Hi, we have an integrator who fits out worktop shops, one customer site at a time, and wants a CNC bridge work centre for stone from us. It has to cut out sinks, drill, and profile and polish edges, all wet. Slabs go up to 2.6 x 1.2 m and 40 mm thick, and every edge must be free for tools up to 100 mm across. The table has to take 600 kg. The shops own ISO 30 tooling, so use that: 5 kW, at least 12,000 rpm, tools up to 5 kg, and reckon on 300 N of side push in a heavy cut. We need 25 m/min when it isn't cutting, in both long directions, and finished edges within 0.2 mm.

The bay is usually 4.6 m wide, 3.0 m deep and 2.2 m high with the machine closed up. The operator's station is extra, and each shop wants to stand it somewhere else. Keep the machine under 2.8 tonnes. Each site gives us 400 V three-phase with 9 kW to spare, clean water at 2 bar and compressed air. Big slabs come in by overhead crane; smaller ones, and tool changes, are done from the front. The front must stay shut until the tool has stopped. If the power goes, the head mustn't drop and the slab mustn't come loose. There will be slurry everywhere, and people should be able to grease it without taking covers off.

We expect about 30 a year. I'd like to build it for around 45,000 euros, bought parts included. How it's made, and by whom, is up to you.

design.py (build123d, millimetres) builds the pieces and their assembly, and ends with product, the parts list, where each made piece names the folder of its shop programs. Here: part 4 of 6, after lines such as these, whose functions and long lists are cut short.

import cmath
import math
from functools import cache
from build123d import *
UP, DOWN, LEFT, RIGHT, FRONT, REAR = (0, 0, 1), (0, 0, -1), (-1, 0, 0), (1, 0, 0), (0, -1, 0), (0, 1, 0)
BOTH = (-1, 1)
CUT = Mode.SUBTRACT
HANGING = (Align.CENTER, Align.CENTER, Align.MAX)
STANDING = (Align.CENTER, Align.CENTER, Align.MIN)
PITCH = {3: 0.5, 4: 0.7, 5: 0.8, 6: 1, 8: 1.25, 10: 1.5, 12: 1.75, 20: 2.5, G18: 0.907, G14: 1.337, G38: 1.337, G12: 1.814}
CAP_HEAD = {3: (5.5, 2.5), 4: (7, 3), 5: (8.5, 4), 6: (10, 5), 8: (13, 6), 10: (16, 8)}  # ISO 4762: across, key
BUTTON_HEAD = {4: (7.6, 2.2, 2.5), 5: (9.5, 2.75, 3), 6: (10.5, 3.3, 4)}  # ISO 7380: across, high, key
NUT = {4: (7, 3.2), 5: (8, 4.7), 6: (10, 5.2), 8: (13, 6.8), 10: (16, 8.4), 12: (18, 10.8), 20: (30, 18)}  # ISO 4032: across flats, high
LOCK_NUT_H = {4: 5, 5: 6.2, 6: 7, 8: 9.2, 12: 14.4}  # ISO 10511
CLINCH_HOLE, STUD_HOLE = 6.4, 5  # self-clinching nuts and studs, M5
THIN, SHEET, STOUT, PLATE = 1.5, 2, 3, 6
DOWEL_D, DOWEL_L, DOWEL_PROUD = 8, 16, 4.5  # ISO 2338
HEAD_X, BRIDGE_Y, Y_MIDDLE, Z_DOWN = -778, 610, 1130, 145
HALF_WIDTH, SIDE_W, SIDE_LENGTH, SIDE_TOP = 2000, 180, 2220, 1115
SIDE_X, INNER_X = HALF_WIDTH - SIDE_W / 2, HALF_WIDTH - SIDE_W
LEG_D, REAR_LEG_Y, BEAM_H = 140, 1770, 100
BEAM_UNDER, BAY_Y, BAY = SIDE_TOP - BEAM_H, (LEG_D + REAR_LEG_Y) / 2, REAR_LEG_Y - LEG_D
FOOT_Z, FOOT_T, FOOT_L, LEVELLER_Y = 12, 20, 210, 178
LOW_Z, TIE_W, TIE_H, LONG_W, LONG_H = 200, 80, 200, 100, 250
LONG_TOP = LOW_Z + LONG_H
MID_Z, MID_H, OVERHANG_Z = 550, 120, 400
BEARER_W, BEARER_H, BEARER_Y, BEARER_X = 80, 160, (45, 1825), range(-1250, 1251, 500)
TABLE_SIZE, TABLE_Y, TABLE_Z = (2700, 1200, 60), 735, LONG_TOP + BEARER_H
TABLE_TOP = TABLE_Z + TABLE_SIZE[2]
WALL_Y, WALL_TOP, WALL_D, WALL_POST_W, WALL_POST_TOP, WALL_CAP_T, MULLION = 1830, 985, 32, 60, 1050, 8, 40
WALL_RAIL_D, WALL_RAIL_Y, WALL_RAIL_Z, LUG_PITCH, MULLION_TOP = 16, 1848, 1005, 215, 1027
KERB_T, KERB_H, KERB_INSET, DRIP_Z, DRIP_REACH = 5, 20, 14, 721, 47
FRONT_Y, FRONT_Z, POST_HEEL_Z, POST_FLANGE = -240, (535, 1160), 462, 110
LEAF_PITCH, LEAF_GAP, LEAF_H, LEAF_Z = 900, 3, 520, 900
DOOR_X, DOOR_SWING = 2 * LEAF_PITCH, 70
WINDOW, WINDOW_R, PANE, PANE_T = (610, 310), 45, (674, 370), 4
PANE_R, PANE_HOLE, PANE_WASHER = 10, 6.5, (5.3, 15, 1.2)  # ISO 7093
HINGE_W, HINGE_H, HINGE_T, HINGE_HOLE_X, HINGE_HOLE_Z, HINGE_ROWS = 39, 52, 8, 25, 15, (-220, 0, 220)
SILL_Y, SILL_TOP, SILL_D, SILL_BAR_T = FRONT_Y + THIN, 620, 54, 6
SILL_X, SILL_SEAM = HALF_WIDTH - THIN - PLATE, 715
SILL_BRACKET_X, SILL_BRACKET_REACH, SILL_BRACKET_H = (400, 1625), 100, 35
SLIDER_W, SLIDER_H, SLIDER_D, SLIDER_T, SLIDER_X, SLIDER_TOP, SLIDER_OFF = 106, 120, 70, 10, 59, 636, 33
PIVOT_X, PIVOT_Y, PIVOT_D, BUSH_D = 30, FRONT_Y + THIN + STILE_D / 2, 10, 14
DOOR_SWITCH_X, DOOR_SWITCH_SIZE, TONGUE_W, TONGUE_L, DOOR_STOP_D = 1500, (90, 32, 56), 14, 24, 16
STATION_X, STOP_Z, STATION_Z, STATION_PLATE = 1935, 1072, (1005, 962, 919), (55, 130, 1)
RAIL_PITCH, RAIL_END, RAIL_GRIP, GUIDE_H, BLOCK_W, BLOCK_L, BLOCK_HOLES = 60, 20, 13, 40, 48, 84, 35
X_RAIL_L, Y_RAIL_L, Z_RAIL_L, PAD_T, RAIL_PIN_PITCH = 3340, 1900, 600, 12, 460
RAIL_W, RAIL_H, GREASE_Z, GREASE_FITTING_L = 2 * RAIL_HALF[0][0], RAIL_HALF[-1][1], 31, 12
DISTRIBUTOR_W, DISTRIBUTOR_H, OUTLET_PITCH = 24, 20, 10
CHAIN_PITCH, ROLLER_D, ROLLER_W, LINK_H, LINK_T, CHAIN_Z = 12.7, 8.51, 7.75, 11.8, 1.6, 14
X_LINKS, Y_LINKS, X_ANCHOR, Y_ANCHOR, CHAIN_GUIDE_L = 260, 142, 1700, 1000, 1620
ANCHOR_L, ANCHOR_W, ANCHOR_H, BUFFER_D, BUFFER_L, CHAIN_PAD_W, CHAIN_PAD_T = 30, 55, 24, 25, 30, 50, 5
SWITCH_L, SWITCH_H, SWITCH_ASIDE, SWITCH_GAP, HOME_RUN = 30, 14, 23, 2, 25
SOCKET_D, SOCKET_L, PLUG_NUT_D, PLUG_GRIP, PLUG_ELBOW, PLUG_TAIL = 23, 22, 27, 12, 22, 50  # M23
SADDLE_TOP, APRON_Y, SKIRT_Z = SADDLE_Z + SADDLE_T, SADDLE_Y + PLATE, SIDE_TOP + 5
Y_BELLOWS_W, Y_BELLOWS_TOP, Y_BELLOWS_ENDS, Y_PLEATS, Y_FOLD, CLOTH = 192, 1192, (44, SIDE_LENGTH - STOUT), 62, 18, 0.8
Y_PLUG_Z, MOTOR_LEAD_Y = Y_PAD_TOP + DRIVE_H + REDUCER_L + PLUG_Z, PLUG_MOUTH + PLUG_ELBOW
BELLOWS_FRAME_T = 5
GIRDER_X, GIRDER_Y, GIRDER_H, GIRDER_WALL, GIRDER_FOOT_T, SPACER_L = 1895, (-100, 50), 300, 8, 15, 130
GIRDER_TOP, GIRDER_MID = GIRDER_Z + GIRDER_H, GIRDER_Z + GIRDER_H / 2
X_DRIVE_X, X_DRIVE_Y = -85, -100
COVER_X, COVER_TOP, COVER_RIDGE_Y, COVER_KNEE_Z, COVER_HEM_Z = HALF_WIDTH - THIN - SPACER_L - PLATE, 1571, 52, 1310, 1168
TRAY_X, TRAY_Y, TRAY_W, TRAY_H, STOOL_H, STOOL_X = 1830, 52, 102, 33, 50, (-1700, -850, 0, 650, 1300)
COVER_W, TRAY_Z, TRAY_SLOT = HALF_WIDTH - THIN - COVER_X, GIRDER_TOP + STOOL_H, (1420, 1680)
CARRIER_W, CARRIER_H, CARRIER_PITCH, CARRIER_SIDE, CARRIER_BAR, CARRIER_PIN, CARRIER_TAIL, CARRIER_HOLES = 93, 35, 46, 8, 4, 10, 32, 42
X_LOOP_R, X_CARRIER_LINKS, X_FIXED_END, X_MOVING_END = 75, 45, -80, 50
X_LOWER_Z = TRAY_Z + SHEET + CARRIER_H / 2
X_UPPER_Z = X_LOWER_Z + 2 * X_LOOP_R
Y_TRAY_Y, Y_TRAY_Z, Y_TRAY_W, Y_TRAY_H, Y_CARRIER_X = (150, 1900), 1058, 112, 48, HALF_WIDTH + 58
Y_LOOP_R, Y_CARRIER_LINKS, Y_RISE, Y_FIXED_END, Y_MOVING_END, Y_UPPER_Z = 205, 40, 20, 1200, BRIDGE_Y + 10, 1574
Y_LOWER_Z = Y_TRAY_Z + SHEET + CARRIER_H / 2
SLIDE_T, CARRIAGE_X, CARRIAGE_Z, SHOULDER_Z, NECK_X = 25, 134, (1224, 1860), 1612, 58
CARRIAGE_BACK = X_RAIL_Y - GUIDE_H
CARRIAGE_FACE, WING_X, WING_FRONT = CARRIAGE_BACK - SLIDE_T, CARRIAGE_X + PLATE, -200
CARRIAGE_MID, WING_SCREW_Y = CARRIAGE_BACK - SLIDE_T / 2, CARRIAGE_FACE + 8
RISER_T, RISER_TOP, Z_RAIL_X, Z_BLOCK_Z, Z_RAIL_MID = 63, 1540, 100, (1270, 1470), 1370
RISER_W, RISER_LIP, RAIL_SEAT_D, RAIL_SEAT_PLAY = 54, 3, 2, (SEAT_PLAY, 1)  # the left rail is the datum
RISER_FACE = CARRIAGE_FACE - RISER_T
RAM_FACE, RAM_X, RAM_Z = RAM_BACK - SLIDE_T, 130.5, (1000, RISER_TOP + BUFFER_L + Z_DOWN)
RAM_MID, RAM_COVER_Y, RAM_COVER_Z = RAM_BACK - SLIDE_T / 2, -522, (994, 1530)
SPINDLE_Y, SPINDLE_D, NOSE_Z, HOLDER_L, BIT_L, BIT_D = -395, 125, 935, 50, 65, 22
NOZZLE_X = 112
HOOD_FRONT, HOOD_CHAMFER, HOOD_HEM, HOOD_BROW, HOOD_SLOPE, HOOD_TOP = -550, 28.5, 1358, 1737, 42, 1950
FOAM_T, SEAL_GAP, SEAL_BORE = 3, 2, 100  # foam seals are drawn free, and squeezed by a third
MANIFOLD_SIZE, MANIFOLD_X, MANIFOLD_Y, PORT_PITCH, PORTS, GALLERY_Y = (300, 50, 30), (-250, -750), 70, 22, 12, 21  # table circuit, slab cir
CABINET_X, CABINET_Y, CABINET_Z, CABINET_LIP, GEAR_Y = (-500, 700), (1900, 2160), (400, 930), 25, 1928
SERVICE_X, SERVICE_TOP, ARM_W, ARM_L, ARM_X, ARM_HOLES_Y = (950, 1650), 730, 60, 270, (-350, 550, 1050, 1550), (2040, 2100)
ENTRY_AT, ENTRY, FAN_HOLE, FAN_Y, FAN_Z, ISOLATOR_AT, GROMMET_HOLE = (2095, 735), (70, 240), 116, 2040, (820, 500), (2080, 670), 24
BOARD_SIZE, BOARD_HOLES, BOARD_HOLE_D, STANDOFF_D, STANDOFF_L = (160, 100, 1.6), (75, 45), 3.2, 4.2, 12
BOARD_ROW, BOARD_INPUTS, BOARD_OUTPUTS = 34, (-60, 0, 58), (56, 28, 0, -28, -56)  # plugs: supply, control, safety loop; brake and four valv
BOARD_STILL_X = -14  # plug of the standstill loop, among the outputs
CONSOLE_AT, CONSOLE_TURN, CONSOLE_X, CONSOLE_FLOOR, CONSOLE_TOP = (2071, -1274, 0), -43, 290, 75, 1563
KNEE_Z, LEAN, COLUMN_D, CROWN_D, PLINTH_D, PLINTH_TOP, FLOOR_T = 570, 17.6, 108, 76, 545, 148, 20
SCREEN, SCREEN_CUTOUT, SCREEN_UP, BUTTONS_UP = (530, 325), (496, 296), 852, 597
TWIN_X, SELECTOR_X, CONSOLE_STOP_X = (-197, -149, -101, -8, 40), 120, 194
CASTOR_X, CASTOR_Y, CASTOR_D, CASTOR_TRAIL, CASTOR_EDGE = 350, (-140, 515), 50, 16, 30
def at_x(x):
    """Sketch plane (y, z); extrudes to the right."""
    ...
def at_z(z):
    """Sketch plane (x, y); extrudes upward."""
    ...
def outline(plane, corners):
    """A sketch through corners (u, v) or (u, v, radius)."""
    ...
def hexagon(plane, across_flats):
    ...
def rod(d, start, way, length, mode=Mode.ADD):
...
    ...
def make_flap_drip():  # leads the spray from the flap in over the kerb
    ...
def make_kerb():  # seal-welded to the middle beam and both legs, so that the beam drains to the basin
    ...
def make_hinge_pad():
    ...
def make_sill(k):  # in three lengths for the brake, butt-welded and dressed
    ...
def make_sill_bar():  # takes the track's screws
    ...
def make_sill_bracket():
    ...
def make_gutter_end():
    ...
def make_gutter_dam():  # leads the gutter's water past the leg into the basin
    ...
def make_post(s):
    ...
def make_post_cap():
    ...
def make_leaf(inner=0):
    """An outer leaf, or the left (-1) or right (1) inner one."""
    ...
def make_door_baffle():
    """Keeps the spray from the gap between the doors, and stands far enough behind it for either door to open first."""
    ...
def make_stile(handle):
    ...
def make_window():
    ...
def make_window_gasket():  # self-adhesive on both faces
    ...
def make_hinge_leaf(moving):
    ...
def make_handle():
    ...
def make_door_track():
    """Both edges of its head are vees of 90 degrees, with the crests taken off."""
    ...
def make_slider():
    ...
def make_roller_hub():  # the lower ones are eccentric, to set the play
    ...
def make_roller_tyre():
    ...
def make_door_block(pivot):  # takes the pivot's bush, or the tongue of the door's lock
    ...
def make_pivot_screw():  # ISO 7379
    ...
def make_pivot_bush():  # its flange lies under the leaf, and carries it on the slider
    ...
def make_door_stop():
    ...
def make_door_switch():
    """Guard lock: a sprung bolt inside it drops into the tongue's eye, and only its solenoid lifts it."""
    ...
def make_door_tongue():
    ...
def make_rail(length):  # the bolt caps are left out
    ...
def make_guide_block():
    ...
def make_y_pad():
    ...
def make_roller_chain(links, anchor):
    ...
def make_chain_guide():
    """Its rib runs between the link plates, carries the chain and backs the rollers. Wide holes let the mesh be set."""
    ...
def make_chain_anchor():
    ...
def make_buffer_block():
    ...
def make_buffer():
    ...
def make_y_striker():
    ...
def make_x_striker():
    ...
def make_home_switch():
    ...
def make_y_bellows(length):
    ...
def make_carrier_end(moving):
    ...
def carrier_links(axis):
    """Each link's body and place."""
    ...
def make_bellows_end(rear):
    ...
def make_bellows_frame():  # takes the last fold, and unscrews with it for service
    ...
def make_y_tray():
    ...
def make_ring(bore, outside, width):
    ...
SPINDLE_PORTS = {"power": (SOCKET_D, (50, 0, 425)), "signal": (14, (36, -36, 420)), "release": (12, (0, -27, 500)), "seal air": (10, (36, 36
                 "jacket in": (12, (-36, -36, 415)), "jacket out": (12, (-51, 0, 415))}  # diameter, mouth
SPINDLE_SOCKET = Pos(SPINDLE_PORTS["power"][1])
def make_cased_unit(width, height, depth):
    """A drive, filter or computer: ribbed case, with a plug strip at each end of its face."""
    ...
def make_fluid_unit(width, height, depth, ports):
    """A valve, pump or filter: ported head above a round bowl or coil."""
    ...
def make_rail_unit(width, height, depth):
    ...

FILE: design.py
AXLE = (0, CASTOR_TRAIL, CASTOR_D / 2 - CONSOLE_FLOOR)


def make_castor_fork():
    with BuildPart() as fork:
        stepped(-16, [(38, 12), (20, 4), (10, 15)])
        for x in (-14, 11):
            extrude(outline(at_x(x), [(-12, -15), (12, -15), (AXLE[1] + 12, AXLE[2] - 9, 6), (AXLE[1] - 10, AXLE[2] - 9, 6)]), 3)
        rod(8, (-14, *AXLE[1:]), RIGHT, 28)
    return fork.part


def make_castor_wheel():
    with BuildPart() as wheel:
        rod(CASTOR_D, (-10.9, *AXLE[1:]), RIGHT, 21.8)
        fillet(wheel.edges().filter_by(GeomType.CIRCLE), 4)
        rod(8.1, (-11, *AXLE[1:]), RIGHT, 22, CUT)
    return wheel.part


# ======== Standard parts ========
@cache
def make_cap_screw(m, length):
    head, key = CAP_HEAD[m]
    with BuildPart() as screw:
        stepped(-length, [(m, length), (head, m)])
        extrude(hexagon(at_z(m), key), -0.55 * m, mode=CUT)
    return screw.part


@cache
def make_button_screw(m, length):
    head, height, key = BUTTON_HEAD[m]
    with BuildPart() as screw:
        revolve(outline(Plane.XZ, [(0, -length), (m / 2, -length), (m / 2, 0), (head / 2, 0), (0.47 * head, 0.4 * height), (0.24 * head, height), (0, height)]), Axis.Z)
        extrude(hexagon(at_z(height), key), -0.6 * height, mode=CUT)
    return screw.part


def make_hex_bolt(m, length):
    with BuildPart() as bolt:
        Cylinder(m / 2, length, align=HANGING)
        extrude(hexagon(Plane.XY, NUT[m][0]), round(0.66 * m, 1))
    return bolt.part


def make_set_screw(m, length):
    with BuildPart() as screw:
        Cylinder(m / 2, length, align=HANGING)
        extrude(hexagon(Plane.XY, m / 2), -m / 2, mode=CUT)
    return screw.part


@cache
def make_nut(m, locking=False):
    across, height = NUT[m]
    with BuildPart() as nut:
        extrude(hexagon(Plane.XY, across), height)
        if locking:
            rod(0.9 * across, (0, 0, 0), UP, LOCK_NUT_H[m])
        rod(m, (0, 0, 0), UP, 2 * height, CUT)
    return nut.part


def make_clinch_nut():
    with BuildPart() as nut:
        stepped(-0.9, [(CLINCH_HOLE, 0.9), (8.7, 2)])
        rod(5, (0, 0, -1), UP, 3, CUT)
    return nut.part


def make_clinch_stud():
    with BuildPart() as stud:
        Cylinder(STUD_HOLE / 2, 12, align=STANDING)
    return stud.part


def make_hex_spacer():
    with BuildPart() as spacer:
        extrude(hexagon(Plane.XY, 10), SPACER_L)
        rod(6, (0, 0, 0), DOWN, 10)
        rod(6, (0, 0, SPACER_L), DOWN, 14, CUT)
    return spacer.part


def make_dowel(d, length):
    with BuildPart() as dowel:
        Cylinder(d / 2, length, align=STANDING)
        chamfer(dowel.edges().filter_by(GeomType.CIRCLE), 0.6)
    return dowel.part


# ======== Cables and hoses ========
def via(body, frame, *stops):
    """Points of a cable on one body, each (place, direction) in the frame given."""
    turn = Location((0, 0, 0), tuple(frame.orientation))
    return [[body, [round(v, 1) for v in (frame * Pos(p)).position], [round(v, 3) for v in (turn * Pos(way)).position]] for p, way in stops]


def fixed(*stops):
    return via("frame", Location(), *stops)


def cable(d, through, finish="black rubber"):
    return {"d": d, "finish": finish, "through": through}


def through_carrier(axis, across):
    return [(body, Location(), [((place * Pos(CARRIER_PITCH / 2, 0, 0)).position, Plane(place).x_dir, across)]) for body, place in carrier_links(axis).items()][::2]

# The loom's middle line, as (place, direction, across): through the Y cable chain, and on through the X cable chain.
TO_BRIDGE = [("frame", Location(), [((INNER_X - 40, 2060, ENTRY_AT[1]), RIGHT, UP), ((HALF_WIDTH - 30, 2060, ENTRY_AT[1]), RIGHT, UP), ((Y_CARRIER_X, 2060, 830), UP, LEFT),
                                    ((Y_CARRIER_X, 2060, 980), UP, LEFT), ((Y_CARRIER_X, 1960, Y_LOWER_Z), FRONT, LEFT)]),
             *through_carrier("Y", LEFT),
             ("bridge", BRIDGE, [((Y_CARRIER_X, 0, Y_UPPER_Z), REAR, LEFT), ((Y_CARRIER_X, 50, Y_UPPER_Z), REAR, LEFT), ((1960, 150, 1555), LEFT, FRONT), ((1850, 130, 1545), LEFT, FRONT)])]
TO_HEAD = [*TO_BRIDGE, ("bridge", BRIDGE, [((TRAY_SLOT[1], TRAY_Y, 1542), LEFT, FRONT), ((TRAY_SLOT[0], TRAY_Y, X_LOWER_Z), LEFT, FRONT)]),
           *through_carrier("X", FRONT),
           ("carriage", HEAD, [((X_MOVING_END + 10, TRAY_Y, X_UPPER_Z), RIGHT, FRONT), ((110, TRAY_Y, X_UPPER_Z + 50), UP, FRONT)])]


def loom(route, lane, layer):
    """One cable's way in the loom, which has five lanes and two layers; the motor leads lie in layer -1, the outer one in the X cable chain, at 8 diameters or more."""
    return [point for body, frame, stops in route for point in
            via(body, frame, *[(Vector(p) + Vector(across) * 14 * lane + Vector(way).cross(Vector(across)) * 6.7 * layer, way) for p, way, across in stops])]


def socket(name, copy=0, end=-1):
    """Where a lead meets a unit in the cabinet; end picks one of its two plugs."""
    _, height, depth, spots = {**CABINET_GEAR, **RAIL_GEAR}[name]
    if name in RAIL_GEAR:
        return spots[copy], GEAR_Y + depth, DIN_Z + end * 15
    x, z = spots[copy]
    return x, GEAR_Y + depth, z + end * (height / 2 - 15)


def hose_port(name, k, copy=0):
    """The k-th port, from the left, of a unit on the service panel."""
    width, height, depth, spots = SERVICE_GEAR[name]
    x, z = spots[copy]
    return x + width * ((k + 0.5) / FLUID_PORTS[name] - 0.5), GEAR_Y + depth + 14, z + height / 2 - 20


def panel_lead(start, hole, name, copy=0):
    """From the cabinet to the coil or switch of a unit on the service panel."""
    _, height, depth, spots = SERVICE_GEAR[name]
    x, z = spots[copy][0], spots[copy][1] + height / 2 - 34
    return cable(4, leave(start, hole, 900) + fixed(((x - 40, 2113, z - 10), RIGHT), ((x, 2070, z), FRONT), ((x, GEAR_Y + depth, z), FRONT)))


def lug(point, sense=-1):
    """Where an earth wire arrives at (-1) or leaves (1) the lug on an earth point."""
    return (point * Pos(22, 0, 4.2)).position, Plane(point).x_dir * sense


SUPPLY_PLUG, CONTROL_PLUG, SAFETY_PLUG, BRAKE_PLUG, *VALVE_PLUGS = [tuple((BOARD * Pos(x, s * BOARD_ROW, BOARD_SIZE[2])).position) for row, s in [(BOARD_INPUTS, 1), (BOARD_OUTPUTS, -1)] for x in row]
STILL_PLUG = tuple((BOARD * Pos(BOARD_STILL_X, -BOARD_ROW, BOARD_SIZE[2])).position)
WIRING_Y = 2130


def jumper(d, a, b, finish="black rubber"):
    """A lead or hose that arches from one unit to another."""
    start, end, bend = Vector(a[0], WIRING_Y - 35, a[2]), Vector(b[0], WIRING_Y - 35, b[2]), 40
    way, length = (end - start).normalized(), (end - start).length
    arch = [(start + way * along + (0, bend, 0), way) for along in ((bend, length - bend) if length > 2.5 * bend else (length / 2,))]
    return cable(d, fixed((a, REAR), (start, REAR), *arch, (end, FRONT), (b, FRONT)), finish)


def entry(hole, x):
    return (x, ENTRY_AT[0] + ENTRIES[hole][0], ENTRY_AT[1] + ENTRIES[hole][1]), RIGHT


def leave(start, hole, until=SERVICE_X[1]):
    """From a plug in the cabinet out through one hole of the entry plate."""
    return fixed((start, REAR), ((start[0], WIRING_Y - 38, start[2]), REAR), ((start[0] + 40, WIRING_Y, start[2]), RIGHT), ((530, WIRING_Y, start[2]), RIGHT),
                 entry(hole, CABINET_X[1] - 15), entry(hole, until))


def from_panel(port):
    return fixed((port, REAR), ((port[0], 2030, port[2]), REAR), ((port[0] + 40, 2070, port[2] - 25), RIGHT), ((SERVICE_X[1], 2070, port[2] - 25), RIGHT))


def supply_hose(port):
    x, _, z = port
    return cable(12, fixed((port, REAR), ((x, 2150, z - 25), (0, 1, -0.6)), ((x, 2190, z - 110), DOWN), ((x, 2190, 6), DOWN)), BLUE)


def down_to_ram(x, mouth, frame=SPINDLE):
    """Over the ram's shoulder in a free bow, which takes up the Z stroke."""
    end = (frame * Pos(mouth)).position
    return via("carriage", HEAD, ((x, -50, 1860), FRONT), ((x, CARRIAGE_FACE, 1860), FRONT)) + via("ram", HEAD, ((end.X, SPINDLE_Y, 1660), DOWN), (end, DOWN))


def into_plug(k):
    """Where a servo lead ends."""
    return via((*CARRIERS, "carriage")[k], MOTOR_PLUGS[k], ((PLUG_TAIL, 0, PLUG_ELBOW), LEFT))


def y_motor_lead(s):
    return via("bridge", BRIDGE, ((s * (COVER_X - 75), MOTOR_LEAD_Y, Y_PLUG_Z + 70), DOWN), ((s * (COVER_X - 15), MOTOR_LEAD_Y, Y_PLUG_Z), (s, 0, 0))) + into_plug(s > 0)


def grease_lines():
    """From the distributors on both saddles and on the head to the twelve guide blocks."""
    def fitting(block):
        return (block * Pos(BLOCK_L / 2 + GREASE_FITTING_L, 0, GREASE_Z)).position, -Plane(block).x_dir

    ends = [((Y_DISTRIBUTOR * Pos(s * (OUTLET_PITCH + 12), 6, DISTRIBUTOR_H - 5)).position, (0, s, 0)) for s in BOTH]
    lines, ways = [via("bridge", saddle, end, fitting(block)) for saddle in SADDLES for end, block in zip(ends, Y_BLOCKS)], []
    for block in X_BLOCKS:
        (x, y, z), low = fitting(block)[0], block.position.Z < GIRDER_MID
        lane, turn = math.copysign(20 - 8 * low, x), math.copysign(20, x)
        ways.append([((lane, y + 25, 1570), DOWN), *[((lane, y, z + up), DOWN) for up in (240, 100)] * low, ((turn, y, z + 14), DOWN), fitting(block)])
    for block in on(RISERS, Z_BLOCKS):
        (x, y, z), low = fitting(block)[0], block.position.Z < GIRDER_MID
        s, over = math.copysign(1, x), SHOULDER_Z + 10 + 5 * low
        side, across = s * (Z_RAIL_X + RISER_W / 2 + 4), [((u, CARRIAGE_BACK + 8, over), LEFT) for u in (-10 - low, -100)]
        ways.append([*across * (s < 0), ((s * 126, CARRIAGE_FACE, over), FRONT), ((side, y - 6 * low, RISER_TOP), DOWN), ((side, y - 6 * low, z + 36 * low), DOWN),
                     (((side + x) / 2, y, z + (17 if low else -16)), (-s, 0, 0)), fitting(block)])
    for k, way in enumerate(sorted(ways, key=lambda stops: stops[0][0][0])):
        lines.append(via("carriage", HEAD, ((HEAD_DISTRIBUTOR * Pos((k - 3.5) * OUTLET_PITCH, 0, DISTRIBUTOR_H)).position, FRONT), *way))
    return [cable(4, line, "black plastic") for line in lines]


def y_home_lead(s):
    x, z, tail = s * SIDE_X, SIDE_TOP + SWITCH_LEAD[0].position.Z, (Y_HOMES[s > 0] * SWITCH_TAIL).position
    return fixed(((s * (INNER_X - 60), SIDE_LENGTH, 960), REAR), ((x, SIDE_LENGTH + 45, z - 60), UP), ((x, SIDE_LENGTH + 10, z), FRONT), ((x, SIDE_LENGTH - 20, z), FRONT),
                 (tail + (s * 9, 70, 0), FRONT), (tail + (s * 9, HOME_RUN, 0), FRONT), (tail, FRONT))


def hose_lane(fitting):
    """The x at which the hose to a cup or stop crosses the table."""
    return fitting.position.X + Plane(fitting).z_dir.X * (130 + fitting.position.Y / 40)


def vacuum_hoses(k):
    """Of the table circuit (0) or the slab circuit (1): to its manifold, and from a tap to each cup and stop."""
    source, wall, z = (hose_port("Separator", 1), hose_port("Vacuum valve", 1))[k], (WALLS[1] * WALL_GROMMETS[k]).position, TABLE_Z + 12 + 30 * k
    inlet, lying = (MANIFOLDS[k] * MANIFOLD_ENDS[1] * Pos(0, 0, 28)).position, TABLE_TOP + 12 + 10 * k
    over = [((MANIFOLD_X[0] - MANIFOLD_SIZE[0] / 2, inlet.Y, z), LEFT)] * k
    hoses = [cable(12, fixed((source, REAR), ((source[0] + 55, 2095, source[2] - 20), RIGHT), ((1640, 2095, wall.Z), RIGHT), ((wall.X, 2020, wall.Z), FRONT), ((wall.X, WALL_Y - 40, wall.Z), FRONT),
                             ((1500, 220, z - 12), FRONT), ((1350, inlet.Y, z), LEFT), *over, (inlet, LEFT)), BLUE)]
    for fitting, port in zip(sorted(on(CUPS + SLAB_STOPS, [CUP_PORTS[k]]), key=hose_lane), MANIFOLD_PORTS[:5] + MANIFOLD_PORTS[-6:]):
        start, end, lane = (MANIFOLDS[k] * port * Pos(0, 0, 40)).position, (fitting * Pos(0, 0, 20)).position, hose_lane(fitting)
        aside = max(-35, min(35, (lane - start.X) / 2))
        hoses.append(cable(8, fixed((start, FRONT), ((start.X + aside, -20, TABLE_TOP - 10), Vector(aside, 0, 45 - abs(aside)).normalized()), ((lane, 150, lying), REAR),
                                    ((lane, end.Y - 90, lying), REAR), (end, -Plane(fitting).z_dir)), BLUE))
    return hoses


def desk_lead(x, end):
    return cable(4, via("frame", CONSOLE * DESK, ((x, BUTTONS_UP - 10, -36), FRONT), ((end[0], 60, -50), FRONT)) + via("frame", CONSOLE, (end, DOWN)))


def desk_terminal(x, y):
    return tuple((DESK_TERMINALS * Pos(x, y, DESK_TERMINALS_SIZE[2])).position)


def laser_lead(s):
    x, y = s * (Z_RAIL_X + RISER_W / 2 + 12), RISER_FACE + 20
    over = [((s * 80, CARRIAGE_BACK + 8, 1635), LEFT)] if s < 0 else []
    return cable(4, via("carriage", HEAD, (JUNCTION_TOP, UP), *[((60, CARRIAGE_BACK + 8, 1635), LEFT)][:len(over)], *over, ((x - s * 6, CARRIAGE_FACE, 1635), FRONT),
                        ((x - s * 5, y + 4, RISER_TOP), DOWN), ((x - s * 4, y, HOOD_HEM), DOWN), ((x, y, 1325), DOWN), ((x, y, 1298), DOWN)))


COMPUTER_TOP = CONSOLE_FLOOR + FLOOR_T + COMPUTER_SIZE[2] - 8
Y_HOMES = [track * switch for track, switch in zip(TRACKS, Y_SWITCHES)]
JUNCTION_TOP = tuple((JUNCTION * Pos(12, JUNCTION_SIZE[1] / 2, 8)).position)
STATION_BACK, ISOLATOR_BACK = FRONT_Y + 44, (CABINET_X[0] + 41, *ISOLATOR_AT)
ORANGE, BLUE, GREY, EARTH = "#e0701c rubber", "#1560d0 plastic", "grey rubber", "#6a9a20 plastic"


def all_cables():
    nozzles = [(CLAMPS[0] * nozzle * Pos(0, 0, 25)).position for nozzle in NOZZLES]
    switches = [(switch * Pos(0, DOOR_SWITCH_SIZE[1], 20)).position for switch in DOOR_SWITCHES]
    duct, terminals = (SIDE_X - 50, SIDE_TOP - BEAM_H / 2), socket("Terminal row")
    drives = [socket("Inverter", end=1), *[socket("Servo drive", k, 1) for k in range(4)]]
    return [
        # Servo leads: left Y, right Y, X, Z
        cable(10, leave(socket("Servo drive", 0), 0) + loom(TO_BRIDGE, -1, -1) + via("bridge", BRIDGE, ((1700, 80, 1528), LEFT), ((-1735, 80, 1528), LEFT)) + y_motor_lead(-1), ORANGE),
        cable(10, leave(socket("Servo drive", 1), 1) + loom(TO_BRIDGE, -2, -1) + y_motor_lead(1), ORANGE),
        cable(10, leave(socket("Servo drive", 2), 2) + loom(TO_HEAD, 0, -1) + via("carriage", HEAD, ((40, 85, 1890), LEFT), ((X_DRIVE_X, 30, 1890), FRONT)) + into_plug(2), ORANGE),
        cable(10, leave(socket("Servo drive", 3), 3) + loom(TO_HEAD, 1, -1) + into_plug(3), ORANGE),
        # Spindle, head signals, lasers, home switches
        cable(10, leave(socket("Inverter"), 4) + loom(TO_HEAD, 2, -1) + down_to_ram(108, (0, 0, PLUG_TAIL), SPINDLE * SPINDLE_SOCKET), ORANGE),
        cable(7, leave(socket("Controller", end=1), 5) + loom(TO_HEAD, -2, 1) + via("carriage", HEAD, ((100, -25, 1815), FRONT), ((100, -80, 1640), DOWN), ((JUNCTION * Pos(0, 10, 20)).position, FRONT)), GREY),
        cable(6, via("carriage", HEAD, (JUNCTION_TOP, UP), ((85, -20, 1790), UP)) + down_to_ram(94, SPINDLE_PORTS["signal"][1]), GREY),
        cable(4, via("carriage", HEAD, (JUNCTION_TOP, UP), ((80, CARRIAGE_BACK + 8, 1790), UP), ((70, CARRIAGE_MID - 5, 1825), FRONT), ((Z_SWITCH * SWITCH_TAIL).position, DOWN))),
        *map(laser_lead, BOTH),
        cable(4, via("carriage", HEAD, (JUNCTION_TOP, UP), ((90, -30, 1790), UP)) + down_to_ram(100, (60, RAM_COVER_Y + 30, 1400), Location())
              + via("ram", HEAD, ((60, RAM_COVER_Y + 36, 1150), DOWN), ((RELEASE_BUTTON[0] * Pos(0, 0, -44)).position, RIGHT))),
        cable(5, leave(socket("Controller", end=1), 6) + loom(TO_BRIDGE, -1.2, 1) + via("bridge", BRIDGE, ((1790, 60, 1525), FRONT), ((1790, -90, 1528), FRONT), ((1790, -120, 1495), DOWN),
                                                                                       ((1700, -108, 1418), LEFT), ((X_SWITCH * SWITCH_TAIL).position, LEFT)), GREY),
        cable(5, leave(socket("Controller", end=1), 12) + y_home_lead(1), GREY),
        cable(5, leave(socket("Controller", end=1), 13, 760) + fixed(((810, 2050, 900), UP), ((740, 1950, 940), LEFT), ((-1650, 1950, 940), LEFT)) + y_home_lead(-1), GREY),
        # Stop circuit and buttons: through the right top beam to the post, then along the sill to both door locks
        cable(8, leave(socket("Safety relay", end=1), 11) + fixed(((INNER_X - 70, SIDE_LENGTH, 850), REAR), ((duct[0], SIDE_LENGTH + 50, duct[1] - 60), UP), ((duct[0], SIDE_LENGTH + 10, duct[1]), FRONT),
                                                                 ((duct[0], -20, duct[1]), FRONT), ((STATION_X, STATION_BACK, STOP_Z), FRONT)), GREY),
        *[cable(4, fixed(((STATION_X, STATION_BACK, STOP_Z), REAR), ((STATION_X, STATION_BACK + 40, (STOP_Z + z) / 2), DOWN), ((STATION_X, STATION_BACK - STATION_PLATE[2], z), FRONT))) for z in STATION_Z],
        cable(5, fixed(((STATION_X, STATION_BACK, STOP_Z), REAR), ((STATION_X - 20, -130, 950), DOWN), ((DOOR_X, -160, SILL_TOP + 20), LEFT), ((DOOR_SWITCH_X + 30, -160, SILL_TOP + 20), LEFT), (switches[1], FRONT))),
        cable(5, fixed((switches[1], REAR), ((DOOR_SWITCH_X - 40, -165, SILL_TOP), LEFT), ((40 - DOOR_SWITCH_X, -165, SILL_TOP), LEFT), (switches[0], FRONT))),
        # Console: the terminals there join its stop button straight to the safety relay
        cable(12, leave(terminals, 7, 760) + fixed(((840, 2113, 560), DOWN), ((840, 2113, 120), DOWN), ((900, 1950, 6), FRONT), ((1900, 500, 6), (0.7, -0.7, 0)))
              + via("frame", CONSOLE, ((0, PLINTH_D + 260, 6), FRONT), ((0, PLINTH_D + 20, 112), FRONT), ((0, PLINTH_D - 20, 112), FRONT), ((DESK_TERMINALS * Pos(0, DESK_TERMINALS_SIZE[1] / 2, 22)).position, FRONT)), GREY),
        *[desk_lead(x, (x / 3, 50, COMPUTER_TOP)) for x in (*TWIN_X, SELECTOR_X)], desk_lead(CONSOLE_STOP_X, desk_terminal(10, 10)),
        cable(7, via("frame", CONSOLE, (desk_terminal(-10, -10), UP), ((200, 42, COMPUTER_TOP + 10), UP), ((150, 42, COMPUTER_TOP + 55), LEFT), ((110, 42, COMPUTER_TOP), DOWN)), GREY),
        cable(7, via("frame", CONSOLE * DESK, ((-55, SCREEN_UP - SCREEN_CUTOUT[1] / 2, -30), FRONT), ((-55, 60, -40), FRONT)) + via("frame", CONSOLE, ((-90, 50, COMPUTER_TOP), DOWN))),
        # Cabinet: mains, 400 V chain, 24 V, bus, brake and valves
        cable(13, fixed((ISOLATOR_BACK, RIGHT), ((-380, WIRING_Y + 15, 740), RIGHT), ((530, WIRING_Y + 15, 740), RIGHT), entry(8, CABINET_X[1] - 15), entry(8, 780), ((880, 2130, 560), DOWN), ((880, 2130, 7), DOWN))),
        cable(10, fixed((ISOLATOR_BACK, RIGHT), ((-400, ISOLATOR_AT[0], 610), DOWN), (socket("Main breaker", end=1), FRONT))),
        jumper(10, socket("Main breaker"), socket("Mains filter", end=1)), jumper(10, socket("Mains filter"), socket("Contactor", 0, 1)),
        jumper(8, socket("Contactor", 0), socket("Contactor", 1)), jumper(10, socket("Contactor", 1, 1), socket("Inverter", end=1)),
        jumper(10, socket("Contactor", 1, 1), socket("Drive breaker")), *[jumper(7, socket("Drive breaker", end=1), socket("Servo drive", k, 1)) for k in range(4)],
        *[jumper(5, socket("Controller"), end, GREY) for end in (*drives, terminals, CONTROL_PLUG)],
        jumper(10, socket("Main breaker"), socket("Control breaker", end=1)), jumper(6, socket("Control breaker"), socket("Power supply")),
        *[jumper(4, socket("Power supply", end=1), end, BLUE) for end in (socket("Controller"), socket("Safety relay", end=1), socket("Standstill monitor"), terminals, SUPPLY_PLUG, *drives)],
        *[jumper(4, socket("Safety relay"), end, BLUE) for end in (socket("Contactor", 0), socket("Contactor", 1), terminals, SAFETY_PLUG, *drives)],
        jumper(8, socket("Inverter"), socket("Braking resistor")), jumper(6, socket("Inverter"), socket("Standstill monitor", end=1)),
        *[jumper(4, socket("Standstill monitor"), end, BLUE) for end in (socket("Safety relay", end=1), STILL_PLUG)],
        jumper(4, BRAKE_PLUG, socket("Servo drive", 3), BLUE), jumper(4, terminals, (CABINET_X[1] - 25, FAN_Y + FAN_HOLE / 2 - 0.5, FAN_Z[1]), BLUE),
        *[panel_lead(plug, 9, *valve) for plug, valve in zip(VALVE_PLUGS, [("Water valve", 0), ("Water valve", 1), ("Release valve", 0), ("Vacuum valve", 0)])],
        *[panel_lead(socket("Controller"), 10, *switch) for switch in [("Air unit", 0), ("Separator", 0), ("Separator", 1), ("Water valve", 0), ("Water valve", 1)]],
        # Earth: from the isolator's unswitched earth pole to the terminals; from there to gear plate, lid and frame; and from the frame over each axis to the ram
        cable(4, fixed((ISOLATOR_BACK, RIGHT), ((-380, WIRING_Y - 10, 700), RIGHT), ((terminals[0], WIRING_Y - 35, 620), DOWN), (terminals, FRONT)), EARTH),
        cable(5, fixed((terminals, REAR), ((170, 2010, 480), RIGHT), lug(PLATE_EARTH[0])), EARTH),
        cable(5, fixed((terminals, REAR), ((-100, 2060, 430), LEFT), ((-100, 2140, 440), RIGHT), lug(LID_EARTH[0])), EARTH),
        cable(5, leave(terminals, 11, 740) + fixed(((800, 2000, 560), DOWN), lug(FRAME_EARTH[0])), EARTH),
        cable(5, fixed(lug(FRAME_EARTH[1], 1), ((1710, 2040, 640), UP)) + loom(TO_BRIDGE, -0.8, 1) + via("bridge", BRIDGE, lug(GIRDER_EARTH[0])), EARTH),
        cable(5, via("bridge", BRIDGE, lug(GIRDER_EARTH[1], 1)) + loom(TO_HEAD[len(TO_BRIDGE):], -1, 1)
              + via("carriage", HEAD, ((88, -25, 1805), FRONT), ((80, -95, 1690), DOWN), lug(CARRIAGE_EARTH[0])), EARTH),
        cable(5, via("carriage", HEAD, lug(CARRIAGE_EARTH[1], 1), ((75, -115, 1690), UP), ((75, CARRIAGE_FACE - 30, 1890), FRONT))
              + via("ram", HEAD, ((75, RAM_FACE - 20, 1680), DOWN), lug(RAM_EARTH[0])), EARTH),
        # Air: to the gripper's release cylinder, to the venturi pumps, and unswitched to the spindle's nose seal
        *map(supply_hose, (hose_port("Air unit", 0), hose_port("Water valve", 0, 0), hose_port("Water valve", 0, 1))),
        jumper(6, hose_port("Air unit", 1), hose_port("Release valve", 0), BLUE),
        *[jumper(8, a, b, BLUE) for k in (0, 1) for a, b in [(hose_port("Air unit", k + 2), hose_port("Venturi pump", 0, k)), (hose_port("Venturi pump", 1, k), hose_port("Separator", 0, k))]],
        cable(6, from_panel(hose_port("Release valve", 1)) + loom(TO_HEAD, 1.7, 1) + down_to_ram(66, SPINDLE_PORTS["release"][1]), BLUE),
        cable(4, from_panel(hose_port("Air unit", 4)) + loom(TO_HEAD, 2.2, 1) + down_to_ram(132, SPINDLE_PORTS["seal air"][1]), BLUE),
        # Water: clean through the spindle's jacket, its rotary union and the tool; recycled to both nozzles
        cable(10, from_panel(hose_port("Water valve", 1, 0)) + loom(TO_HEAD, 1, 1) + down_to_ram(80, SPINDLE_PORTS["jacket in"][1]), BLUE),
        cable(8, via("ram", HEAD * SPINDLE, (SPINDLE_PORTS["jacket out"][1], UP), ((-58, 0, 545), UP), ((-29, 0, 580), RIGHT), ((0, 0, 530), DOWN)), BLUE),
        cable(12, from_panel(hose_port("Water valve", 1, 1)) + loom(TO_HEAD, 0, 1) + down_to_ram(122, (0, 28, 14), TEE), BLUE),
        cable(10, via("ram", HEAD, ((TEE * Pos(0, -28, 14)).position, DOWN), (nozzles[1], DOWN)), BLUE),
        cable(10, via("ram", HEAD, ((TEE * Pos(-28, 0, 14)).position, LEFT), ((TEE * Pos(50 - 2 * NOZZLE_X, 0, 14)).position, LEFT), ((-NOZZLE_X, RAM_FACE - 14, 1380), DOWN), (nozzles[0], DOWN)), BLUE),
        # Vacuum: each circuit has its own pump, non-return valve, separator and manifold; the vacuum valve vents the slab circuit only
        jumper(8, hose_port("Separator", 1, 1), hose_port("Vacuum valve", 0), BLUE), *vacuum_hoses(0), *vacuum_hoses(1),
        *grease_lines(),
    ]


# ======== Bookkeeping for the assembly ========
PLACES, BODIES, STANDARD = {}, {"frame": []}, {}


def copies(name, piece, places, *bodies):
    """The piece at each of its places; the bodies named share the copies evenly, in order."""
    PLACES[name] = places
    for k in range(len(places) if bodies else 0):
        BODIES.setdefault(bodies[k * len(bodies) // len(places)], []).append(f"{name}-{k + 1}")
    return [place * piece for place in places]


def cap_screws(name, m, length, places, *bodies):
    STANDARD[name] = {"bought": f"ISO4762 M{m}x{length}", "finish": "stainless steel"}
    return copies(name, make_cap_screw(m, length), places, *bodies)


def button_screws(name, m, length, places, *bodies):
    STANDARD[name] = {"bought": f"ISO7380 M{m}x{length}", "finish": "stainless steel"}
    return copies(name, make_button_screw(m, length), places, *bodies)


def nuts(name, m, places, *bodies):
    STANDARD[name] = {"bought": f"ISO4032 M{m}", "finish": "stainless steel"}
    return copies(name, make_nut(m), places, *bodies)


def lock_nuts(name, m, places, *bodies):
    STANDARD[name] = {"bought": f"ISO10511 M{m}", "finish": "stainless steel"}
    return copies(name, make_nut(m, True), places, *bodies)


def gear(name):
    """The copies of a bought unit in the cabinet or on the service panel."""
    if name in RAIL_GEAR:
        *size, spots = RAIL_GEAR[name]
        return copies(name, make_rail_unit(*size), [gear_at(x, DIN_Z) for x in spots])
    *size, spots = {**CABINET_GEAR, **SERVICE_GEAR}[name]
    return copies(name, make_cased_unit(*size) if name in CABINET_GEAR else make_fluid_unit(*size, FLUID_PORTS[name]), [gear_at(*spot) for spot in spots])


def every(*names):
    return [f"{name}-{k + 1}" for name in names for k in range(len(PLACES[name]))]


def place_of(copy):
    name, _, number = copy.rpartition("-")
    return PLACES[name][int(number) - 1]


def share(name, k, among=2):
    """The k-th of equal shares of a piece's copies: left is 0, right is 1."""
    count = len(PLACES[name]) // among
    return every(name)[k * count:(k + 1) * count]


def joined(how, first, second):
    """Pairs two lists of copies; the shorter one is spread evenly over the longer."""
    count = max(len(first), len(second))
    return [[first[k * len(first) // count], second[k * len(second) // count], how] for k in range(count)]


def put(what, way=None, travel=60):
    step = {"put": what if isinstance(what, list) else every(what) if what in PLACES else [what]}
    return {**step, "from": list(way), "travel": travel} if way else step


def along_axes(what, travel=60, sense=1):
    """Steps that bring copies in along their own z, one step for each direction."""
    steps = {}
    for copy in what if isinstance(what, list) else every(what):
        way = tuple(round(sense * v, 4) + 0.0 for v in Plane(place_of(copy)).z_dir)
        steps.setdefault(way, []).append(copy)
    return [put(names, way, travel) for way, names in steps.items()]


def moved_in(what, *path):
    return {**put(what), "path": [list(move) for move in path]}


def group(name, *steps):
    return {"group": name, "steps": list(steps)}


def threads(male, d, places, start, depth, pitch=None):
    ends = [[[round(v, 2) for v in (place * Pos(0, 0, -z)).position] for z in (start, start + depth)] for place in places]
    return [{"male": male, "d": d, "pitch": pitch or PITCH[d], "from": a, "to": b} for a, b in ends]


def made(material, finish, *names):
    return {name: {"folder": name.lower().replace(" ", "_"), "material": material, "finish": finish} for name in names}


def bought(what, material, finish, grams, *thread_lists):
    return {"bought": what, "material": material, "finish": finish, "grams": grams, "threads": sum(thread_lists, [])}


def console_way(way, frame=Location()):
    return [round(v, 4) for v in (Location((0, 0, 0), tuple((CONSOLE * frame).orientation)) * Pos(way)).position]


AXES = ("left Y", "right Y", "X", "Z")
WHEELS, ROTORS, CARRIERS = [f"{a} wheel" for a in AXES], [f"{a} rotor" for a in AXES], ("bridge", "bridge", "carriage")
HANDS = ("left", "right")
OUTER, INNER, SLIDING = [[f"{hand} {part}" for hand in HANDS] for part in ("outer leaf", "inner leaf", "slider")]
ALL_DRIVES, ALL_LEAVES = [*DRIVES, HEAD * Z_DRIVE], OUTER_LEAVES + INNER_LEAVES
ALL_POST_HINGES, ALL_FOLD_HINGES, ALL_FLAP_HINGES = on(DOORS, POST_HINGES), on(DOORS, FOLD_HINGES), on(FLAPS, FLAP_HINGES)
ALL_HINGES = ALL_POST_HINGES + ALL_FOLD_HINGES + ALL_FLAP_HINGES
PIN_SIDE, EYE_SIDE = ("frame", "frame", *OUTER, "frame", "frame"), (*OUTER, *INNER, "frame", "frame")
ALL_ANCHORS, ALL_STOPS = on(TRACKS, Y_ANCHORS) + on([BRIDGE], X_ANCHORS), on(TRACKS, Y_STOPS) + on([BRIDGE], X_STOPS)
RUNWAYS = ("frame", "frame", "bridge")
DESK_CONTROLS = [CONSOLE * DESK * Pos(x, BUTTONS_UP) for x in (CONSOLE_STOP_X, SELECTOR_X, *TWIN_X)]
CAPS = on(SIDES, [Pos(0, y, SIDE_TOP - BEAM_H / 2) for y in (0, SIDE_LENGTH - STOUT)])
SCREWED_EARTHS = FRAME_EARTH + on([BRIDGE], GIRDER_EARTH) + on([HEAD], CARRIAGE_EARTH + RAM_EARTH)
EARTHED = ("frame", "frame", "frame", "frame", "bridge", "bridge", "carriage", "carriage", "ram")
MOTOR_PLUGS = [drive * MOTOR * SOCKET * Rot(0, 0, turn) for drive, turn in zip(ALL_DRIVES, PLUG_TURNS)]
ROLLERS, DROP_PINS = [f"door roller {k + 1}" for k in range(2 * len(DOOR_ROLLERS))], [f"stop pin {k + 1}" for k in range(len(SLAB_STOPS))]
# The copies that carry reference pins and dowels, each with its body and their places.
PINNED = {**{f"Y pad-{n}": ("frame", on([track], Y_PAD_PINS)) for n, track in enumerate(TRACKS, 1)},
          **{f"X pad-{n}": ("bridge", on([BRIDGE * rail], rail_pins(X_RAIL_L))) for n, rail in enumerate(X_RAILS, 1)}, "Girder-1": ("bridge", on([BRIDGE], X_ANCHOR_PINS + X_STOP_PINS))}
DOWELLED = {**{f"Saddle-{n}": ("bridge", on([saddle], on(Y_STRIKERS, STRIKER_DOWEL))) for n, saddle in enumerate(SADDLES, 1)},
            "Carriage-1": ("carriage", on([HEAD], CARRIAGE_DOWELS)), "Ram-1": ("ram", on([HEAD], on(CLAMPS, CLAMP_DOWELS)))}
DOWEL_HOSTS, DOWEL_BODIES, DOWELS = zip(*[(host, body, place * Pos(0, 0, proud - DOWEL_L)) for hosts, proud in [(PINNED, DOWEL_PROUD), (DOWELLED, DOWEL_L / 2)]
                                          for host, (body, places) in hosts.items() for place in places])

# The sheets that carry self-clinching nuts, and where.
CLINCHED = {"Cabinet shell": behind(LID_SCREWS, THIN + SEAL_GAP + STOUT), "Gear plate": behind(gear_screws(CABINET_GEAR), 3 + STOUT) + behind(DIN_SCREWS, 1 + STOUT),
            "Cabinet left end": behind(on(FANS[:1], FAN_SCREWS), 4 + STOUT), "Service panel": behind(gear_screws(SERVICE_GEAR), 3 + STOUT),
            "Cabinet right end": behind(on(FANS[1:], FAN_SCREWS), 4 + STOUT) + behind(on([ENTRY_PLATE], ENTRY_SCREWS), 10 + STOUT)}
STILE_Y, Y_BELLOWS_STARTS = PIVOT_Y - FRONT_Y, (Y_BELLOWS_ENDS[0] + BELLOWS_FRAME_T, BRIDGE_Y + APRON_Y)


def both(frame, x):
    return [frame * Pos(s * x, 0, 0) for s in BOTH]


if __name__ == "__main__":
    assembly = Compound(children=[
        *copies("Front beam", make_long_beam(True), HERE),  # Front beam
        *copies("Rear beam", make_long_beam(False), [Pos(0, REAR_LEG_Y, 0)]),  # Rear beam
        *copies("Front leg", make_leg(True), SIDES),  # Front leg
        *copies("Rear leg", make_leg(False), on(SIDES, [Pos(0, REAR_LEG_Y, 0)])),  # Rear leg
        *copies("Side tie", make_side_tie(), both(Pos(0, LEG_D, LOW_Z + TIE_H / 2), HALF_WIDTH - TIE_W / 2)),  # Side tie
        *copies("Middle beam", make_middle_beam(), on(SIDES, [Pos(0, LEG_D, MID_Z + MID_H / 2)])),  # Middle beam
        *copies("Overhang stub", make_overhang_stub(), on(SIDES, [Pos(0, REAR_LEG_Y + LEG_D, OVERHANG_Z + BEAM_H / 2)])),  # Overhang stub
        *copies("Overhang post", make_overhang_post(), on(SIDES, [Pos(0, SIDE_LENGTH - BEAM_H / 2, OVERHANG_Z) * Rot(90, 0, 0)])),  # Overhang post
        *copies("Left top beam", make_top_beam(False), SIDES[:1]),  # Left top beam
        *copies("Right top beam", make_top_beam(True), SIDES[1:]),  # Right top beam
        *copies("Tube cap", make_tube_cap(), CAPS),  # Tube cap
        *copies("Foot plate", make_foot_plate(), FEET),  # Foot plate
        *copies("Levelling foot", make_levelling_foot(), on(FEET, [Pos(0, LEVELLER_Y, -FOOT_Z)])),  # Levelling foot
        *nuts("Levelling nut", 20, on(FEET, [Pos(0, LEVELLER_Y, FOOT_T)])),  # Levelling nut
        *copies("Basin half", make_basin_half(), BASINS),  # Basin half
        *copies("Drain", make_drain(), on(BASINS, [DRAIN])),  # Drain
        *copies("Bearer", make_bearer(False), [Pos(x, 0, 0) for x in BEARER_X if x not in MANIFOLD_X]),  # Bearer
        *copies("Manifold bearer", make_bearer(True), [Pos(x, 0, 0) for x in MANIFOLD_X]),  # Manifold bearer
        *copies("Bearer cap", make_bearer_cap(), [frame_at((x, y, LONG_TOP + BEARER_H / 2), RIGHT, way) for y, way in zip(BEARER_Y, (FRONT, REAR)) for x in BEARER_X]),  # Bearer cap
        *copies("Cabinet arm", make_cabinet_arm(), [Pos(x, 0, 0) for x in ARM_X]),  # Cabinet arm
        *copies("Left wall panel", make_wall_panel(False), WALLS[:1]),  # Left wall panel
        *copies("Right wall panel", make_wall_panel(True), WALLS[1:]),  # Right wall panel
        *copies("Mullion", make_mullion(), [Pos(0, WALL_RAIL_Y, 0)]),  # Mullion
        *copies("Mullion cap", make_mullion_cap(), [Pos(0, WALL_RAIL_Y, MULLION_TOP)]),  # Mullion cap
        *copies("Wall post", make_wall_post(), WALL_POSTS),  # Wall post
        *copies("Wall post cap", make_wall_post_cap(), WALL_POSTS),  # Wall post cap
        *copies("Wall lug", make_wall_lug(), [Pos((k - 7.5) * LUG_PITCH, WALL_RAIL_Y, WALL_RAIL_Z) for k in range(16)]),  # Wall lug
        *copies("Wall rail", make_wall_rail(), seats(RIGHT, [(INNER_X - 8, WALL_RAIL_Y, WALL_RAIL_Z)])),  # Wall rail
        *copies("Wall rail screw", make_hex_bolt(8, 50), on(WALL_POSTS, WALL_RAIL_SCREWS)),  # Wall rail screw
        *copies("Table", make_table(), [Pos(0, TABLE_Y, TABLE_Z)]),  # Table
        *copies("Side flap", make_side_flap(), FLAPS),  # Side flap
        *copies("Flap drip", make_flap_drip(), FLAPS),  # Flap drip
        *copies("Kerb", make_kerb(), both(Pos(0, BAY_Y, MID_Z + MID_H), HALF_WIDTH - KERB_INSET - KERB_T / 2)),  # Kerb
        *copies("Hinge pad", make_hinge_pad(), ALL_FLAP_HINGES),  # Hinge pad
        *button_screws("Flap screw", 6, 12, on(FLAPS, FLAP_SCREWS)),  # Flap screw
        *lock_nuts("Flap nut", 5, behind(on(ALL_FLAP_HINGES, MOVING_LEAF_SCREWS), 4 + THIN)),  # Flap nut

        *copies("Left sill", make_sill(0), HERE),  # Left sill
        *copies("Middle sill", make_sill(1), HERE),  # Middle sill
        *copies("Right sill", make_sill(2), HERE),  # Right sill
        *copies("Sill bar", make_sill_bar(), HERE),  # Sill bar
        *copies("Sill bracket", make_sill_bracket(), [place for x in SILL_BRACKET_X for place in both(Location(), x)]),  # Sill bracket
        *copies("Gutter end", make_gutter_end(), both(Location(), SILL_X + PLATE / 2)),  # Gutter end
        *copies("Gutter dam", make_gutter_dam(), DAMS),  # Gutter dam
        *button_screws("Sill screw", 6, 12, SILL_SCREWS),  # Sill screw
        *copies("Left post", make_post(-1), HERE),  # Left post
        *copies("Right post", make_post(1), HERE),  # Right post
        *copies("Post cap", make_post_cap(), both(Pos(0, FRONT_Y / 2, FRONT_Z[1]), (HALF_WIDTH + DOOR_X) / 2)),  # Post cap
        *button_screws("Post screw", 6, 10, on(SIDES, POST_SCREWS) + POST_FACE_SCREWS + GUTTER_SCREWS),  # Post screw
        *copies("Outer leaf", make_leaf(), OUTER_LEAVES, *OUTER),  # Outer leaf
        *copies("Left inner leaf", make_leaf(-1), INNER_LEAVES[:1], INNER[0]),  # Left inner leaf
        *copies("Right inner leaf", make_leaf(1), INNER_LEAVES[1:], INNER[1]),  # Right inner leaf
        *copies("Stile", make_stile(False), on(DOORS, [*both(Pos(0, STILE_Y) * Rot(0, 0, 180), -HINGE_HOLE_X), Pos(LEAF_PITCH - HINGE_HOLE_X, STILE_Y)]),
                "frame", OUTER[0], OUTER[0], "frame", OUTER[1], OUTER[1]),  # Stile
        *copies("Handle stile", make_stile(True), HANDLE_STILES, *INNER),  # Handle stile
        *copies("Door baffle", make_door_baffle(), HERE, INNER[1]),  # Door baffle
        *button_screws("Baffle screw", 5, 12, BAFFLE_SCREWS, INNER[1]),  # Baffle screw
        *lock_nuts("Baffle nut", 5, behind(BAFFLE_SCREWS, 2 * THIN), INNER[1]),  # Baffle nut
        *copies("Window gasket", make_window_gasket(), on(ALL_LEAVES, [Pos(0, THIN, 0)]), *OUTER, *INNER),  # Window gasket
        *copies("Window", make_window(), on(ALL_LEAVES, [Pos(0, THIN + SEAL_GAP, 0)]), *OUTER, *INNER),  # Window
        *button_screws("Window screw", 5, 16, on(ALL_LEAVES, WINDOW_SCREWS), *OUTER, *INNER),  # Window screw
        *copies("Window washer", make_ring(*PANE_WASHER), behind(PLACES["Window screw"], THIN + SEAL_GAP + PANE_T), *OUTER, *INNER),  # Window washer
        *lock_nuts("Window nut", 5, on(PLACES["Window washer"], [Pos(0, 0, PANE_WASHER[2])]), *OUTER, *INNER),  # Window nut
        *copies("Hinge pin leaf", make_hinge_leaf(False), ALL_HINGES, *PIN_SIDE),  # Hinge pin leaf
        *copies("Hinge eye leaf", make_hinge_leaf(True), ALL_HINGES, *EYE_SIDE),  # Hinge eye leaf
        *cap_screws("Hinge screw", 5, 14, on(ALL_HINGES, FIXED_LEAF_SCREWS) + on(ALL_HINGES, MOVING_LEAF_SCREWS), *PIN_SIDE, *EYE_SIDE),  # Hinge screw
        *copies("Handle", make_handle(), on(HANDLE_STILES, [HANDLE]), *INNER),  # Handle
        *cap_screws("Handle screw", 5, 16, on(on(HANDLE_STILES, [HANDLE]), HANDLE_SCREWS), *INNER),  # Handle screw
        *copies("Door track", make_door_track(), DOOR_TRACKS),  # Door track
        *cap_screws("Track screw", 5, 30, TRACK_SCREWS),  # Track screw
        *copies("Slider", make_slider(), SLIDERS, *SLIDING),  # Slider
        *copies("Roller hub", make_roller_hub(), on(SLIDERS, DOOR_ROLLERS), *SLIDING),  # Roller hub
        *copies("Roller tyre", make_roller_tyre(), on(PLACES["Roller hub"], [TYRE]), *ROLLERS),  # Roller tyre
        *button_screws("Roller screw", 6, 25, on(SLIDERS, DOOR_ROLLER_SCREWS), *SLIDING),  # Roller screw
        *copies("Pivot screw", make_pivot_screw(), on(PIVOTS, [Pos(0, 0, SLIDER_TOP - LEAF_FOOT)]), *SLIDING),  # Pivot screw
        *copies("Pivot block", make_door_block(True), PIVOTS, *INNER),  # Pivot block
        *copies("Pivot bush", make_pivot_bush(), PIVOTS, *INNER),  # Pivot bush
        *copies("Door keeper", make_door_block(False), KEEPERS, *OUTER),  # Door keeper
        *copies("Door tongue", make_door_tongue(), KEEPERS, *OUTER),  # Door tongue
        *button_screws("Tongue screw", 5, 12, on(KEEPERS, TONGUE_SCREWS), *OUTER),  # Tongue screw
        *copies("Door stop", make_door_stop(), DOOR_STOPS),  # Door stop
        *lock_nuts("Door stop nut", 6, behind(DOOR_STOPS, SHEET)),  # Door stop nut
        *copies("Door switch", make_door_switch(), DOOR_SWITCHES),  # Door switch
        *cap_screws("Door switch screw", 4, 16, on(DOOR_SWITCHES, DOOR_SWITCH_SCREWS)),  # Door switch screw
        *lock_nuts("Door switch nut", 4, behind(PLACES["Door switch screw"], 6 + SHEET)),  # Door switch nut

        *copies("Y pad", make_y_pad(), TRACKS),  # Y pad
        *copies("Dowel", make_dowel(DOWEL_D, DOWEL_L), DOWELS, *DOWEL_BODIES),  # Dowel
        *copies("Y rail", make_rail(Y_RAIL_L), on(TRACKS, [Y_RAIL])),  # Y rail
        *cap_screws("Y rail screw", 6, 20, on(on(TRACKS, [Y_RAIL]), rail_screws(Y_RAIL_L))),  # Y rail screw
        *copies("Guide block", make_guide_block(), on(SADDLES, Y_BLOCKS) + on([HEAD], X_BLOCKS + on(RISERS, Z_BLOCKS)), "bridge", "carriage", "carriage"),  # Guide block
        *copies("Chain guide", make_chain_guide(), on(TRACKS, [Y_CHAIN]) + on([BRIDGE], X_CHAIN_GUIDES), "frame", "bridge"),  # Chain guide
        *button_screws("Chain guide screw", 5, 25, on(PLACES["Chain guide"][:2], GUIDE_SCREWS)),  # Chain guide screw
        *button_screws("X guide screw", 5, 30, on(PLACES["Chain guide"][2:], GUIDE_SCREWS), "bridge"),  # X guide screw
        *copies("Y chain", make_roller_chain(Y_LINKS, Y_ANCHOR), on(TRACKS, [Y_CHAIN * Pos(0, 0, CHAIN_Z)])),  # Y chain
        *copies("Chain anchor", make_chain_anchor(), ALL_ANCHORS, *RUNWAYS),  # Chain anchor
        *cap_screws("Anchor screw", 8, 25, on(ALL_ANCHORS[:4], ANCHOR_SCREWS)),  # Anchor screw
        *cap_screws("X anchor screw", 8, 30, on(ALL_ANCHORS[4:], ANCHOR_SCREWS), "bridge"),  # X anchor screw
        *lock_nuts("Tension nut", 8, behind(on(ALL_ANCHORS, BUFFER_SEAT), ANCHOR_L), *RUNWAYS),  # Tension nut
        *copies("Buffer block", make_buffer_block(), ALL_STOPS, *RUNWAYS),  # Buffer block
        *cap_screws("Buffer block screw", 8, 25, on(ALL_STOPS, ANCHOR_SCREWS), *RUNWAYS),  # Buffer block screw
        *copies("Y striker", make_y_striker(), on(SADDLES, Y_STRIKERS), "bridge"),  # Y striker
        *copies("X striker", make_x_striker(), on([HEAD], X_STRIKERS), "carriage"),  # X striker
        *cap_screws("Striker screw", 8, 30, on(PLACES["Y striker"] + PLACES["X striker"], STRIKER_SCREWS), *CARRIERS),  # Striker screw
        *copies("Buffer", make_buffer(), on(ALL_STOPS, BUFFER_SEAT) + on([HEAD], LOWER_BUFFER + on(RISERS[:1], UPPER_BUFFER)), *RUNWAYS, "carriage"),  # Buffer
        *copies("Home switch", make_home_switch(), [*Y_HOMES, BRIDGE * X_SWITCH, HEAD * Z_SWITCH], *RUNWAYS, "carriage"),  # Home switch
        *cap_screws("Switch screw", 4, 20, on(PLACES["Home switch"], SWITCH_SCREWS), *RUNWAYS, "carriage"),  # Switch screw
        *copies("Front bellows end", make_bellows_end(False), on(SIDES, BELLOWS_ENDS[:1])),  # Front bellows end
        *copies("Rear bellows end", make_bellows_end(True), on(SIDES, BELLOWS_ENDS[1:])),  # Rear bellows end
        *copies("Bellows frame", make_bellows_frame(), BELLOWS_FRAMES),  # Bellows frame
        *button_screws("Bellows screw", 4, 8, on(BELLOWS_FRAMES, BELLOWS_SCREWS)),  # Bellows screw
        *copies("Y bellows front", make_y_bellows(BRIDGE_Y - APRON_Y - Y_BELLOWS_STARTS[0]), on(SIDES, [Pos(0, Y_BELLOWS_STARTS[0]) * Rot(0, 0, 90)])),  # Y bellows front
        *copies("Y bellows rear", make_y_bellows(Y_BELLOWS_ENDS[1] - BELLOWS_FRAME_T - Y_BELLOWS_STARTS[1]), on(SIDES, [Pos(0, Y_BELLOWS_STARTS[1]) * Rot(0, 0, 90)])),  # Y bellows rear
        *copies("Y tray", make_y_tray(), HERE),  # Y tray
        *button_screws("Y tray screw", 6, 12, Y_TRAY_SCREWS),  # Y tray screw
        *copies("Fixed bracket", make_carrier_end(False), [frame for frame, *_ in CABLE_CHAINS.values()], "frame", "bridge"),  # Fixed bracket
